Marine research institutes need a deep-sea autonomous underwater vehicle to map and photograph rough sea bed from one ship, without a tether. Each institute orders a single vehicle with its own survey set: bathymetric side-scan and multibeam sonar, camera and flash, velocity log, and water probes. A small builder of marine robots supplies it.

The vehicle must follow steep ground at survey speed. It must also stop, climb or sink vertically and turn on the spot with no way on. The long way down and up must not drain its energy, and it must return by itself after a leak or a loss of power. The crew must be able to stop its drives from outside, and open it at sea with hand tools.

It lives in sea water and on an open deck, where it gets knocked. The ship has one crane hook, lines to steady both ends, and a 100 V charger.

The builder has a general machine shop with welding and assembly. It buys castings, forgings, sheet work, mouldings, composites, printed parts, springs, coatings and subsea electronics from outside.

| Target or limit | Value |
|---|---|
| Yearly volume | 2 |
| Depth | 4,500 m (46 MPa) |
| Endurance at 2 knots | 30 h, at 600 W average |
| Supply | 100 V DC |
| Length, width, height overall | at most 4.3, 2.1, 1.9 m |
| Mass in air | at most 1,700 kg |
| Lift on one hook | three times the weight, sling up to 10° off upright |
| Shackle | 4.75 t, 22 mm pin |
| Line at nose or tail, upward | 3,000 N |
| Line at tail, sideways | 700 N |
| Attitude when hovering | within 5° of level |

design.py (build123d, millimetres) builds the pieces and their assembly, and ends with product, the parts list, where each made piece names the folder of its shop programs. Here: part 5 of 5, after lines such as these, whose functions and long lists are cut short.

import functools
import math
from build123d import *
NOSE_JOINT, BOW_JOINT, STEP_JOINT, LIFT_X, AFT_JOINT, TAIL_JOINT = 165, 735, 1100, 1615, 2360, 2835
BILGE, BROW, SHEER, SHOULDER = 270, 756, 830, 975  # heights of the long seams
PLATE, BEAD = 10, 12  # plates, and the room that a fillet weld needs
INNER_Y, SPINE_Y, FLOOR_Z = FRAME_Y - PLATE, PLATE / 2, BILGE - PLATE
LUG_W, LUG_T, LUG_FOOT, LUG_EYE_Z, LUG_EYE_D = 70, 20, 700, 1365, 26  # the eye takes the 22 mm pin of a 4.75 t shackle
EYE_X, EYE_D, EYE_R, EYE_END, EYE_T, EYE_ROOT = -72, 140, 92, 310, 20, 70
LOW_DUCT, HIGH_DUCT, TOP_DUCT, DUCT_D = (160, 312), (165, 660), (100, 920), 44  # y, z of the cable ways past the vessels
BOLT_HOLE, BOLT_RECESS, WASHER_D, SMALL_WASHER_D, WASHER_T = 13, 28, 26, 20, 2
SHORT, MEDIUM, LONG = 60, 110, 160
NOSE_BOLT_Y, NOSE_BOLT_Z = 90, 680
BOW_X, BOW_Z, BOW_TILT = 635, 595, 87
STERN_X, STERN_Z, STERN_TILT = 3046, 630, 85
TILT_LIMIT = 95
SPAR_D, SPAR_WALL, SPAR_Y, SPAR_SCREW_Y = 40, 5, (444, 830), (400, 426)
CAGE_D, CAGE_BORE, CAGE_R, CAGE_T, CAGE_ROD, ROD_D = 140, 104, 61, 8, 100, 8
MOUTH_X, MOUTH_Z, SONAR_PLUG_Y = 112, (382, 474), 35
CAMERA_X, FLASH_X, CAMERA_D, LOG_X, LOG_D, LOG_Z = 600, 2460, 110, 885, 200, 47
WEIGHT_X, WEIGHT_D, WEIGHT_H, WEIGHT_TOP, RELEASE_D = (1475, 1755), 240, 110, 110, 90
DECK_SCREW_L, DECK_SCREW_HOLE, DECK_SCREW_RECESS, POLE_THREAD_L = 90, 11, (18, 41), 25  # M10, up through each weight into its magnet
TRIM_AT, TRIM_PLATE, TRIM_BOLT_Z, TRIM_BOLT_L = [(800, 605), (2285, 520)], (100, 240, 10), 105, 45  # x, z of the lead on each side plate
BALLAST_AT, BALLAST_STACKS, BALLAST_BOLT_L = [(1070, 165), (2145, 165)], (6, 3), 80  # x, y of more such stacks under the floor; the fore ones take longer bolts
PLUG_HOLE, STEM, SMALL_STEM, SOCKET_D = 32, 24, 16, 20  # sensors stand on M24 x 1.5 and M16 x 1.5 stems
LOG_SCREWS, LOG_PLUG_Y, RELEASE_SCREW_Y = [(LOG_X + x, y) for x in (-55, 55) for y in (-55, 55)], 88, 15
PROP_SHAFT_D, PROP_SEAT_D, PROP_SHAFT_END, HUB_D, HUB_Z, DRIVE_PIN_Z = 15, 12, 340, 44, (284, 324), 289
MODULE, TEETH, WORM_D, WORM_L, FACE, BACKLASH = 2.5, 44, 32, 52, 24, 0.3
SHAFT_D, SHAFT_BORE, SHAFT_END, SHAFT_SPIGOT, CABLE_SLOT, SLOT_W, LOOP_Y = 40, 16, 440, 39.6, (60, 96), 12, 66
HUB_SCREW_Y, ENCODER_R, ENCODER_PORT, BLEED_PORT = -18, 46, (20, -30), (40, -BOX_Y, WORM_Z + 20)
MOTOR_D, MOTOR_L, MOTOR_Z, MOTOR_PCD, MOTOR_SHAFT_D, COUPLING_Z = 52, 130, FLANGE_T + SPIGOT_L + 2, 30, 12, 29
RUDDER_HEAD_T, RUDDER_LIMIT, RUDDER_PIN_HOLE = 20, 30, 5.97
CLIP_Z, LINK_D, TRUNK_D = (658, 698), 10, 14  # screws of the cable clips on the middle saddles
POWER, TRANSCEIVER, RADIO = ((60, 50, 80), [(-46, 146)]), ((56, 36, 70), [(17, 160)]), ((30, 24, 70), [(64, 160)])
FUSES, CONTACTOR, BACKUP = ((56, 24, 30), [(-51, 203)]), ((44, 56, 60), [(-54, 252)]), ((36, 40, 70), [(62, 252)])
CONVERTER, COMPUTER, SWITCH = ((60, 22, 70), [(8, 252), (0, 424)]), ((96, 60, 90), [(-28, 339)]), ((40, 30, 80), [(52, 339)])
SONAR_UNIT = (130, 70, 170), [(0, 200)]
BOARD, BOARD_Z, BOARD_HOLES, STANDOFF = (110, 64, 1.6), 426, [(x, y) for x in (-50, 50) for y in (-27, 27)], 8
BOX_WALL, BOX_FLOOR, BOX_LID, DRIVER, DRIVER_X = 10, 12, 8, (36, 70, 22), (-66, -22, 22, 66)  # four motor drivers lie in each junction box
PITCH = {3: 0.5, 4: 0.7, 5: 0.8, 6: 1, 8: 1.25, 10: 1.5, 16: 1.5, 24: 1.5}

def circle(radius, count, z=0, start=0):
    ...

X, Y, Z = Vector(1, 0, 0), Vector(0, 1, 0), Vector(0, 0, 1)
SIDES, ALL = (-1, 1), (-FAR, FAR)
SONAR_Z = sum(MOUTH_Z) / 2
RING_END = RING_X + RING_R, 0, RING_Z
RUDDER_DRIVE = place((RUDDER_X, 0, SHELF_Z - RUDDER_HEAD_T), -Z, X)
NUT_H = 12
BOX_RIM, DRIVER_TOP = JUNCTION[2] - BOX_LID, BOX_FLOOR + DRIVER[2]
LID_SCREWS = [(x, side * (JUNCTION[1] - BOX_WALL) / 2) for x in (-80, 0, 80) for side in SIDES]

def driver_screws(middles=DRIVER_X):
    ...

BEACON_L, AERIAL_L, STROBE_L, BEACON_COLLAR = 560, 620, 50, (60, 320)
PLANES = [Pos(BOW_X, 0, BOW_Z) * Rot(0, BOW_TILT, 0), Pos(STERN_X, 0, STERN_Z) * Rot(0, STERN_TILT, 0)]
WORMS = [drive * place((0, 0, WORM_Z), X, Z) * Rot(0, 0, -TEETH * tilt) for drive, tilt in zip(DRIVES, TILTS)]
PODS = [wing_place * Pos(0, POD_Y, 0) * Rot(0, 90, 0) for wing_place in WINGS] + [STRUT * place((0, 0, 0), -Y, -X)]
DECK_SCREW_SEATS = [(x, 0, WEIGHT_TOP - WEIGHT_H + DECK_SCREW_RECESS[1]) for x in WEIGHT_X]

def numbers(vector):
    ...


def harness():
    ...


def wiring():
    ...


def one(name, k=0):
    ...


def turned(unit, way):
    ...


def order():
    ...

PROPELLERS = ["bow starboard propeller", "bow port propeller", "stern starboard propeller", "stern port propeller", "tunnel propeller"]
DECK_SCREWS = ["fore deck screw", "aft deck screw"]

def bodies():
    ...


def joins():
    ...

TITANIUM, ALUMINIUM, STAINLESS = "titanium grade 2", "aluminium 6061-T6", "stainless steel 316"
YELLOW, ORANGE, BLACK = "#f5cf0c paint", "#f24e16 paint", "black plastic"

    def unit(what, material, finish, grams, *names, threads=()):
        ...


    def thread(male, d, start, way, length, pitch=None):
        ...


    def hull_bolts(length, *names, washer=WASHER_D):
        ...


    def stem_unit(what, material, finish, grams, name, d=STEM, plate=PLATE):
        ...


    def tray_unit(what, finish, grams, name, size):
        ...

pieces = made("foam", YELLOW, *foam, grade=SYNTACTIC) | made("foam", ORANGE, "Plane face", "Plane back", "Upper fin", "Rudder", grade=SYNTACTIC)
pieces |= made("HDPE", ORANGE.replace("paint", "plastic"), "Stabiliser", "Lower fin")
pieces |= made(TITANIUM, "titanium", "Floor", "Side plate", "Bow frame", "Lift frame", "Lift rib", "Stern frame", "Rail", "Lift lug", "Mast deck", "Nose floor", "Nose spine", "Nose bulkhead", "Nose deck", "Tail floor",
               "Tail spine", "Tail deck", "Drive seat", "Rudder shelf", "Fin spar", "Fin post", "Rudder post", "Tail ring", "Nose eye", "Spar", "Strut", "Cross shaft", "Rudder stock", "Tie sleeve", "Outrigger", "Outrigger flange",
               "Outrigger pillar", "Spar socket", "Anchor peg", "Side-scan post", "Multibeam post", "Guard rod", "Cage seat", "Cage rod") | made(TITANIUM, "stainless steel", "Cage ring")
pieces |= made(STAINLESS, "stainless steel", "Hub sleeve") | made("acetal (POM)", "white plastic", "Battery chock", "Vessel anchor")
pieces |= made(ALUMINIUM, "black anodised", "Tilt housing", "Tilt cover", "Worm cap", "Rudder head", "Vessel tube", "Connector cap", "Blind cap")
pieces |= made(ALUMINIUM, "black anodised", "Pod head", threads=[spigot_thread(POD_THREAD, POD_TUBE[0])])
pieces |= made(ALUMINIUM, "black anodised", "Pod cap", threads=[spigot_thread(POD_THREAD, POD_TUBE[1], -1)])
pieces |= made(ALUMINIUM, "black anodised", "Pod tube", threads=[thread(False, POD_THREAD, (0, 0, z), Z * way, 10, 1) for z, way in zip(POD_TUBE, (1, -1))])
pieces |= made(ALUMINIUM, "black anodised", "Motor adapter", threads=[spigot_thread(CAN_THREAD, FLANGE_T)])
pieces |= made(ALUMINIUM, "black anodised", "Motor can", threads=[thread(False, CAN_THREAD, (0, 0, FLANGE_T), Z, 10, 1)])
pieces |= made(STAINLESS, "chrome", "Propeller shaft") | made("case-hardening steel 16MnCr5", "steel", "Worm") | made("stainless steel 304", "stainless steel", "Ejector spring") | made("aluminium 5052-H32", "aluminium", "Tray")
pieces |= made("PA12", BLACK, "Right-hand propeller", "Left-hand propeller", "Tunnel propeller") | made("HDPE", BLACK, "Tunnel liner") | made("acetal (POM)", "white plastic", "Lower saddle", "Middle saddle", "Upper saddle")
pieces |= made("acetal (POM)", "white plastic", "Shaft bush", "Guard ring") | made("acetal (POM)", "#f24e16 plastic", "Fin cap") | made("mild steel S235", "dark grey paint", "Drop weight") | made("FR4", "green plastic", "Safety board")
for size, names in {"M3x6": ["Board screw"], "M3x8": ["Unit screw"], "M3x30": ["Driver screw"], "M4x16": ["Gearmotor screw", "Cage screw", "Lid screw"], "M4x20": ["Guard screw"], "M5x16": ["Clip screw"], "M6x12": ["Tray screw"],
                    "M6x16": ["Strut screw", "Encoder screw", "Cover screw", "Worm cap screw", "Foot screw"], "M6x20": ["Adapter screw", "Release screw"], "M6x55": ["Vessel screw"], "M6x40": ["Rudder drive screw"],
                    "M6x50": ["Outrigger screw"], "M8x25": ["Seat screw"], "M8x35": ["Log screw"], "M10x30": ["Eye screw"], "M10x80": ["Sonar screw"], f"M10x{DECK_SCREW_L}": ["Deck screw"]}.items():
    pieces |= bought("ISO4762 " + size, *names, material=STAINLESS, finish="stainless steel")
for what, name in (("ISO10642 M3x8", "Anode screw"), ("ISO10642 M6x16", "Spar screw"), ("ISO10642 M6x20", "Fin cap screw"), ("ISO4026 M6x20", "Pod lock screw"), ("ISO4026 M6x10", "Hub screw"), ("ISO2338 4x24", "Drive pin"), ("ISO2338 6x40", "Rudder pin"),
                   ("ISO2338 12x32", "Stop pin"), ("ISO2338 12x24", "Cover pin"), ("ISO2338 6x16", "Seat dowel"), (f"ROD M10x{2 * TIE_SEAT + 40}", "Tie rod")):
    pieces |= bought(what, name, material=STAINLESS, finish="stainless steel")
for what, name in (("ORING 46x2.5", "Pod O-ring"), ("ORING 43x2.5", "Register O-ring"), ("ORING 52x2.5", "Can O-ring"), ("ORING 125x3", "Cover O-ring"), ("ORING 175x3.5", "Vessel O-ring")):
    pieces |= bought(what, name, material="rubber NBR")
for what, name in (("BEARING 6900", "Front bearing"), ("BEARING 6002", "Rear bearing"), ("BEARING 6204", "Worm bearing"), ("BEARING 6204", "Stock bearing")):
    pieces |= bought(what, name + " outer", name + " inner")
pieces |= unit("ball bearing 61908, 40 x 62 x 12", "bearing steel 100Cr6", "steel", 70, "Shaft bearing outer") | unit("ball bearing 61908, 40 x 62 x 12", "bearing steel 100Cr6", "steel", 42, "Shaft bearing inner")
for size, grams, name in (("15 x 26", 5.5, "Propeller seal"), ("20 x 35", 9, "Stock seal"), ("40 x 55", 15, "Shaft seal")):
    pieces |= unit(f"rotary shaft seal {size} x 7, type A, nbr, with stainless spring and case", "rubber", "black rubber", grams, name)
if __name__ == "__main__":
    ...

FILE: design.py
    pieces |= hull_bolts(LONG, "Long back bolt", "Side-scan bolt") | hull_bolts(MEDIUM, "Medium back bolt", "Spine bolt", "Multibeam bolt") | hull_bolts(SHORT, "Short back bolt", "Flank bolt", "Belly bolt", "Nose bolt", "Stub bolt", "Chock bolt")
    pieces |= hull_bolts(MEDIUM, "Saddle screw", washer=SMALL_WASHER_D) | hull_bolts(40, "Saddle foot screw", "Anchor screw", washer=SMALL_WASHER_D) | hull_bolts(TRIM_BOLT_L, "Trim bolt") | hull_bolts(BALLAST_BOLT_L, "Ballast bolt")
    pieces |= unit("lock nut M10 with captive washer 26, A4", STAINLESS, "stainless steel", 19, "Spine nut", "Tie nut", "Propeller nut", threads=[thread(False, 10, (0, 0, 0), Z, NUT_H)])
    pieces |= unit("parallel key DIN 6885 A 12 x 8 x 45", "steel C45", "steel", 32, "Wheel key")
    pieces |= unit("throated worm wheel, module 2.5, 44 teeth, right hand, for a one-start worm of 32, bored and drilled to order", "phosphor bronze", "bronze", 2100, "Worm wheel",
                   threads=[thread(False, 6, (0, SHAFT_D / 2, HUB_SCREW_Y), Y, 10)])
    pieces |= unit("lead ballast plate 240 x 100 x 10 with two holes, plastic-coated", "lead", "grey plastic", 2680, "Trim plate") | unit("rubber pad 100 x 40 x 5, 70 Shore A", "rubber EPDM", "black rubber", 24, "Battery pad")
    pieces |= unit("brass board pillar M3, 8 high", "brass", "brass", 1.8, "Standoff", threads=[thread(True, 3, (0, 0, 0), -Z, 6), thread(False, 3, (0, 0, STANDOFF), -Z, 6)])
    for what, grams, name in (("12 contacts, 30 A on three in parallel", 70, "Vessel connector"), ("coaxial, 50 ohm", 70, "Aerial connector")):
        pieces |= unit(f"wet-mate bulkhead connector M16 x 1.5 with keyed plug, 600 bar, {what}", ALUMINIUM, "black rubber", grams, name, threads=[thread(True, SMALL_STEM, (0, 0, 0), -Z, 12)])
    for half, grams, name in (("receptacle", 40, "Shaft receptacle"), ("plug", 70, "Thruster plug")):
        pieces |= unit(f"self-sealing oil-through stab connector, {half}, 3 contacts of 20 A and 5 for signals", TITANIUM, "titanium", grams, name)
    pieces |= unit("oil-through bulkhead connector with keyed plug and a free-turning gland M16 x 1.5, for pressure-balanced hose, 10 A", TITANIUM, "black rubber", 90, "Drive connector", threads=[thread(True, SMALL_STEM, (0, 0, 0), -Z, 12)])
    pieces |= unit("vent plug M16 x 1.5 with face O-ring, 600 bar", ALUMINIUM, "black anodised", 14, "Vent plug", threads=[thread(True, SMALL_STEM, (0, 0, 0), -Z, 14)])
    pieces |= unit("sealing screw M5 x 8 with O-ring under its head, A4", STAINLESS, "stainless steel", 2.4, "Bleed screw", threads=[thread(True, 5, (0, 0, 0), -Z, 8)])
    pieces |= unit("zinc block anode 100 x 60 x 30 on a cast-in strap", "zinc", "zinc", 1350, "Block anode")
    pieces |= unit("zinc ring anode 44 x 26 x 3", "zinc", "zinc", 20, "Anode") | unit("polyurethane sleeve 9 x 7 x 37, potted in with its hose", "TPU", "black rubber", 1, "Hose sleeve")
    pieces |= unit("rubber edge strip 13 x 1.5", "rubber EPDM", "black rubber", 2, "Slot liner") | unit("heat-conducting silicone edge channel for 3 mm sheet, 3 W/m K", "silicone", "grey plastic", 22, "Heat strip")
    for hole, grams, name in ((DUCT_D, 9, "Duct grommet"), (SPAR_D - 2 * SPAR_WALL, 6, "Strut grommet")):
        pieces |= unit(f"flanged rubber bush for a {hole} mm hole, 10 long", "rubber EPDM", "black rubber", grams, name)
    for d, grams, name in ((LINK_D, 6.5, "Cable clip"), (TRUNK_D, 8, "Trunk clip")):
        pieces |= unit(f"P-clip {d} mm, band 12 wide, rubber-lined A4, M5", STAINLESS, "stainless steel", grams, name)
    pieces |= unit("leak probe with sponge tip, self-adhesive", "ABS", "blue plastic", 6, "Leak probe") | unit("water probe with two gold pins, potted, for oil", "PBT-GF30", "blue plastic", 1, "Water probe")
    thruster = "frameless brushless motor 48 x 150, 100 V 500 W, 4.2 N m, with Hall sensors, for oil"
    pieces |= unit(thruster, "electrical steel M270-35A", "copper", 1150, "Thruster stator") | unit(thruster, "steel", "steel", 560, "Thruster rotor")
    for name, what in (("Tilt gearmotor", "brushless servo motor 100 V 150 W with planetary gearhead 52 mm, 40:1, 8 N m, and Hall encoder"), ("Rudder gearmotor", "brushless servo motor 100 V 40 W with planetary gearhead 52 mm, 546:1, 30 N m, and absolute encoder")):
        pieces |= unit(what, "steel", "steel", 1350, name, threads=[thread(False, 4, p, Z, 10) for p in circle(MOTOR_PCD / 2, 4, MOTOR_Z)]) | unit(what, "steel", "steel", 50, name + " output")
    pieces |= unit("absolute inductive ring encoder, 60 bore, 17 bit", "FR4", "green plastic", 70, "Encoder stator") | unit("absolute inductive ring encoder, 60 bore, 17 bit", "FR4", "green plastic", 35, "Encoder rotor")
    battery = "subsea lithium-ion battery 100 V 105 Ah, 10500 Wh, with protection, thermistors, fuse and a switch for a pilot line, in a Ti-6Al-4V housing for 6000 m"
    pieces |= unit(battery, TITANIUM, "titanium", 78000, "Battery housing") | unit(battery, TITANIUM, "titanium", 29000, "Battery cap") | unit(battery, "PC", "blue plastic", 54000, "Battery cells")
    pieces |= unit("pressure-tolerant brushless servo driver 100 V 10 A, 20 A peak, CAN, with fuse, soft start and safe torque off", ALUMINIUM, BLACK, 110, "Motor driver")
    pieces |= tray_unit("sealed DC contactor 100 V 60 A, 12 V coil", BLACK, 240, "Contactor", CONTACTOR)
    pieces |= tray_unit("two-way fuse holder with cartridge fuses 10 x 38 of 25 A, 250 V DC, 20 kA", BLACK, 60, "Trunk fuses", FUSES)
    pieces |= tray_unit("DC power distribution module 100 V 60 A: two ideal diodes, charge input, precharge, insulation monitor, fuses of 50 A, 4 A and 4 A", "aluminium", 380, "Power module", POWER)
    pieces |= tray_unit("NiMH backup pack 10.8 V 0.8 Ah, with fuse, 24 V charger and remote on/off", "green plastic", 170, "Backup battery", BACKUP) | tray_unit("DC converter 100 V to 24 V and 12 V, 200 W", "aluminium", 220, "Converter", CONVERTER)
    pieces |= tray_unit("long-baseline acoustic transceiver 24 V 5 W", "aluminium", 190, "Baseline transceiver", TRANSCEIVER) | tray_unit("satellite modem and GPS receiver 12 V 2 W", "aluminium", 60, "Radio", RADIO)
    pieces |= tray_unit("PC/104 computer with CAN, serial ports and disk, 12 V 15 W", "green plastic", 450, "Computer", COMPUTER) | tray_unit("Ethernet hub, 8 ports, 12 V 3 W", "grey plastic", 110, "Network hub", SWITCH)
    pieces |= tray_unit("sonar processor 24 V 70 W", "aluminium", 1800, "Sonar processor", SONAR_UNIT)

    pieces |= unit("oil-filled subsea junction box 200 x 100 with trunk socket", ALUMINIUM, "black anodised", 1700, "Junction box",
                   threads=[*[thread(False, 4, (x, y, BOX_RIM), -Z, 12) for x, y in LID_SCREWS], *[thread(False, 3, (x, y, BOX_FLOOR), -Z, 10) for x, y in driver_screws()]])
    pieces |= unit("junction box lid 200 x 100 with its seal and 9 ports", ALUMINIUM, "black anodised", 600, "Junction lid") | unit("spring compensator 0.6 l, 0.5 bar, with level sensor 24 V, RS-485", "acetal (POM)", BLACK, 2000, "Compensator")
    pieces |= stem_unit("CTD, turbidity and redox probe, 6000 m, 24 V", TITANIUM, "titanium", 1400, "CTD probe", SMALL_STEM) | stem_unit("methane sensor, 6000 m, 24 V", TITANIUM, "titanium", 1300, "Methane probe", SMALL_STEM)
    pieces |= unit("quartz pressure sensor 700 bar, 24 V", TITANIUM, "titanium", 700, "Depth gauge") | stem_unit("latching emergency stop button, pressure-balanced, 6000 m, 12 V 2 A", "acetal (POM)", BLACK, 190, "Stop switch")
    pieces |= stem_unit("two-pole rotary key switch, pressure-balanced, 6000 m, 24 V 2 A", "acetal (POM)", BLACK, 190, "Main switch")
    pieces |= stem_unit("wet-mate deck socket with dummy plug, 600 bar, 100 V 20 A and Ethernet", TITANIUM, "black rubber", 220, "Deck socket")
    pieces |= unit("Doppler velocity log 300 kHz, 6000 m, 24 V", TITANIUM, "titanium", 17000, "Velocity log", threads=[thread(False, 8, (x - LOG_X, y, FLOOR_Z), -Z, 20) for x, y in LOG_SCREWS])
    pieces |= unit("fibre-optic inertial navigation unit, 6000 m, 24 V", TITANIUM, "titanium", 6500, "Inertial unit")
    pieces |= unit("forward-looking sonar, 6000 m, 24 V", TITANIUM, "black rubber", 3200, "Forward sonar", threads=[thread(False, 10, (MOUTH_X, side * NOSE_BOLT_Y, SONAR_Z), -X, 22) for side in SIDES])
    pieces |= unit("upward echo sounder, 6000 m, 24 V", TITANIUM, "grey plastic", 1300, "Upward sonar") | unit("multibeam sonar head, 6000 m, 24 V", TITANIUM, "black rubber", 5500, "Multibeam sonar")
    for side in ("Starboard", "Port"):
        pieces |= unit(f"bathymetric side-scan sonar array, {side.lower()}, 6000 m", TITANIUM, "black rubber", 6000, side + " side-scan array")
    pieces |= stem_unit("ranging sonar 200 kHz, 6000 m, 24 V", TITANIUM, "black rubber", 650, "Ranging sonar") | stem_unit("still camera in a housing for 6000 m, 24 V", TITANIUM, "titanium", 4800, "Camera")
    pieces |= stem_unit("camera flash in a housing for 6000 m, 24 V", TITANIUM, "titanium", 3300, "Flash") | stem_unit("satellite and radio aerial, 6000 m", "PVC", "grey plastic", 500, "Aerial", SMALL_STEM)
    beacon = "recovery beacon with strobe and its own cells, 6000 m"
    pieces |= unit(beacon, TITANIUM, BLACK, 1900, "Beacon", threads=[thread(True, STEM, (0, 0, 0), -Z, PLATE), thread(False, STEM, (0, 0, BEACON_L), -Z, 16)])
    pieces |= unit(beacon, "PC", "red plastic", 70, "Strobe", threads=[thread(True, STEM, (0, 0, BEACON_L), -Z, 12)])
    pieces |= stem_unit("acoustic modem transducer, 6000 m", TITANIUM, "black rubber", 1400, "Modem transducer", plate=CAGE_T) | stem_unit("long-baseline transducer, 6000 m", TITANIUM, "black rubber", 1400, "Baseline transducer", plate=CAGE_T)
    pieces |= unit("electric holding magnet 12 V 5 W, 2500 N, potted", "steel", "nickel", 4300, "Weight release",
                   threads=[thread(False, 10, (0, 0, WEIGHT_TOP), Z, POLE_THREAD_L), *[thread(False, 6, (0, side * RELEASE_SCREW_Y, FLOOR_Z), -Z, 14) for side in SIDES]])

    def hinge(name, on_body, unit_place, axis, **more):
        return {"name": name, "type": "hinge", "on": on_body, "moves": name, "at": numbers(unit_place.position), "axis": turned(unit_place, axis), **more}

    def cruise(turns):
        return {name: 360 * turns * (-1 if "port" in name else 1) for name in PROPELLERS[:4]}

    product = {
        "name": "deep-sea autonomous underwater vehicle",
        "yearly": 2,
        "pieces": pieces,
        "bodies": bodies(),
        "joins": joins(),
        "joints": [
            # the planes' range is 95 degrees each way from level; their stop pins meet at 100
            hinge("bow planes", "frame", PLANES[0], Y, range=[-TILT_LIMIT - BOW_TILT, TILT_LIMIT - BOW_TILT]),
            hinge("stern planes", "frame", PLANES[1], Y, range=[-TILT_LIMIT - STERN_TILT, TILT_LIMIT - STERN_TILT]),
            hinge("bow worm", "frame", WORMS[0], Z), hinge("stern worm", "frame", WORMS[1], -Z),
            hinge("rudder", "frame", RUDDER_DRIVE, -Z, range=[-RUDDER_LIMIT, RUDDER_LIMIT]),
            *[hinge(name, body, pod * Pos(0, 0, HUB_Z[0]), Z) for name, body, pod in zip(PROPELLERS, ["bow planes"] * 2 + ["stern planes"] * 2 + ["frame"], PODS)],
            *[{"name": name, "type": "screw", "on": "frame", "moves": name, "at": list(seat), "axis": [0, 0, -1], "pitch": PITCH[10], "range": [0, 360 * POLE_THREAD_L / PITCH[10]], "comes_out": True}
              for name, seat in zip(DECK_SCREWS, DECK_SCREW_SEATS)],
        ],
        "couples": [{"follows": end + " worm", "drive": end + " planes", "ratio": -TEETH, "between": [one("Worm", k), one("Worm wheel", k)]} for k, end in enumerate(("bow", "stern"))],
        "drives": [
            # 8 N m x 44 at 0.4 efficiency gives 140 N m; a propeller gives about 160 N at 4.2 N m, the tunnel's 120 N
            *[{"joint": end + " planes", "by": [one("Tilt gearmotor", k), one("Tilt gearmotor output", k)], "rated": 120, "peak": 180, "speed": 15} for k, end in enumerate(("bow", "stern"))],
            {"joint": "rudder", "by": ["Rudder gearmotor-1", "Rudder gearmotor output-1"], "rated": 30, "peak": 45, "speed": 10},
            *[{"joint": name, "by": [one("Thruster stator", k), one("Thruster rotor", k)], "rated": 2.3 if k == 4 else 4.2, "peak": 8, "speed": 12000 if k == 4 else 6600} for k, name in enumerate(PROPELLERS)],
        ],
        # Rails: each battery feeds the power module through an ideal diode (10 mm cables, 30 A each). From there 100 V goes by a 50 A fuse, the contactor and a 25 A fuse each to both trunks
        #   (14 mm cables, 17 A rated and 30 A for a minute, on connectors of 30 A), and by a 4 A fuse each, ahead of the contactor, to the control vessel's converter and down the link to the payload vessel's.
        #   Each converter gives 24 V, 8 A, and 12 V, 4 A, for sensors and computers. The safety board takes 12 V, 1.5 A, from the converter or from the backup pack, which the converter charges.
        # On and off: the main switch closes the pilot line of both batteries and the remote input of the backup pack; with it off, nothing draws current.
        #   The deck socket charges both batteries through the power module, and brings Ethernet to the control vessel's hub.
        # Trunks: 12 contacts each: three and three for 100 V, and a pair each for 24 V, CAN and RS-485. The link has 100 V, and Ethernet from hub to hub.
        # Motors: drivers 1 to 4 lie in the bow junction box (two plane thrusters and the tunnel thruster, 10 A a phase, and the tilt gearmotor, 2 A), drivers 5 to 8 in the stern one
        #   (two plane thrusters, tilt and rudder gearmotors). One hose from the box carries each motor's leads and Hall leads; a plane thruster's is parted at the end of the cross shaft.
        # Oil: each compensator feeds its junction box, and the box through these hoses every pod, motor can and tilt housing. A hose is drawn as a plain cable
        # Encoders: each ring encoder has its own hose to its junction box, and is read by its tilt driver. The worms hold the planes, so there are no brakes.
        # Sensors: sonars, modem, camera, velocity log and inertial unit plug into the payload vessel, which has one port spare. The baseline transducer goes to its transceiver and the aerial
        #   to the radio, both in the control vessel. CTD and methane probe take 24 V and RS-485 at the bow box, depth gauge and flash at the stern box.
        # Leaks: the control vessel's probe goes to the safety board, the payload vessel's to its computer. Each compensator's level sensor takes 24 V and RS-485 at its junction box,
        #   and the first driver in each box reports its water probe on CAN; low oil or water in it ends the dive.
        # Stop: the stop button lies in the feed of the contactor's coil, and so cuts all drives; computers and release magnets stay on. On a leak or a lost heartbeat the safety board opens
        #   the contactor and cuts both magnets (0.4 A each), and the springs throw the weights off. With the power off the deck screws hold them on the poles.
        "cables": harness() + wiring(),
        "order": order(),
        "show": [
            {"move": {**cruise(2), "tunnel propeller": 1080}, "seconds": 1.2, "steady": True},
            {"move": {**cruise(5), "bow planes": -BOW_TILT, "stern planes": -STERN_TILT}, "seconds": 1.8},
            {"move": {**cruise(7), "bow planes": -BOW_TILT - 35, "stern planes": -STERN_TILT + 25, "rudder": RUDDER_LIMIT}, "seconds": 1},
            {"move": {**cruise(9), "bow planes": -BOW_TILT, "stern planes": -STERN_TILT, "rudder": -RUDDER_LIMIT}, "seconds": 1},
            {"move": {**cruise(12), "bow planes": 0, "stern planes": 0, "rudder": 0, "tunnel propeller": 0}, "seconds": 1.5},
        ],
        "balances": True,
        # the lift is three times the weight, with the sling upright and 10 degrees off; the tag lines pull on nose eye and tail ring
        "spec": {"grams": 1500000, "depth_m": 4500, "volts": 100, "watts": 600, "run_hours": 30, "use": "outdoor, sea water",
                 "loads": [*[{"on": "Lift lug-1", "newtons": 44000, "way": numbers(way), "at": [LIFT_X, 0, LUG_EYE_Z]} for way in (Z, Z.rotate(Axis.X, 10), Z.rotate(Axis.Y, 10))],
                           {"on": "Nose eye-1", "newtons": 3000, "way": [0, 0, 1], "at": [EYE_X - EYE_D / 2, 0, BROW + PLATE + EYE_T / 2]},
                           {"on": "Tail ring-1", "newtons": 3000, "way": [0, 0, 1], "at": list(RING_END)}, {"on": "Tail ring-1", "newtons": 700, "way": [0, 1, 0], "at": list(RING_END)}]},
    }
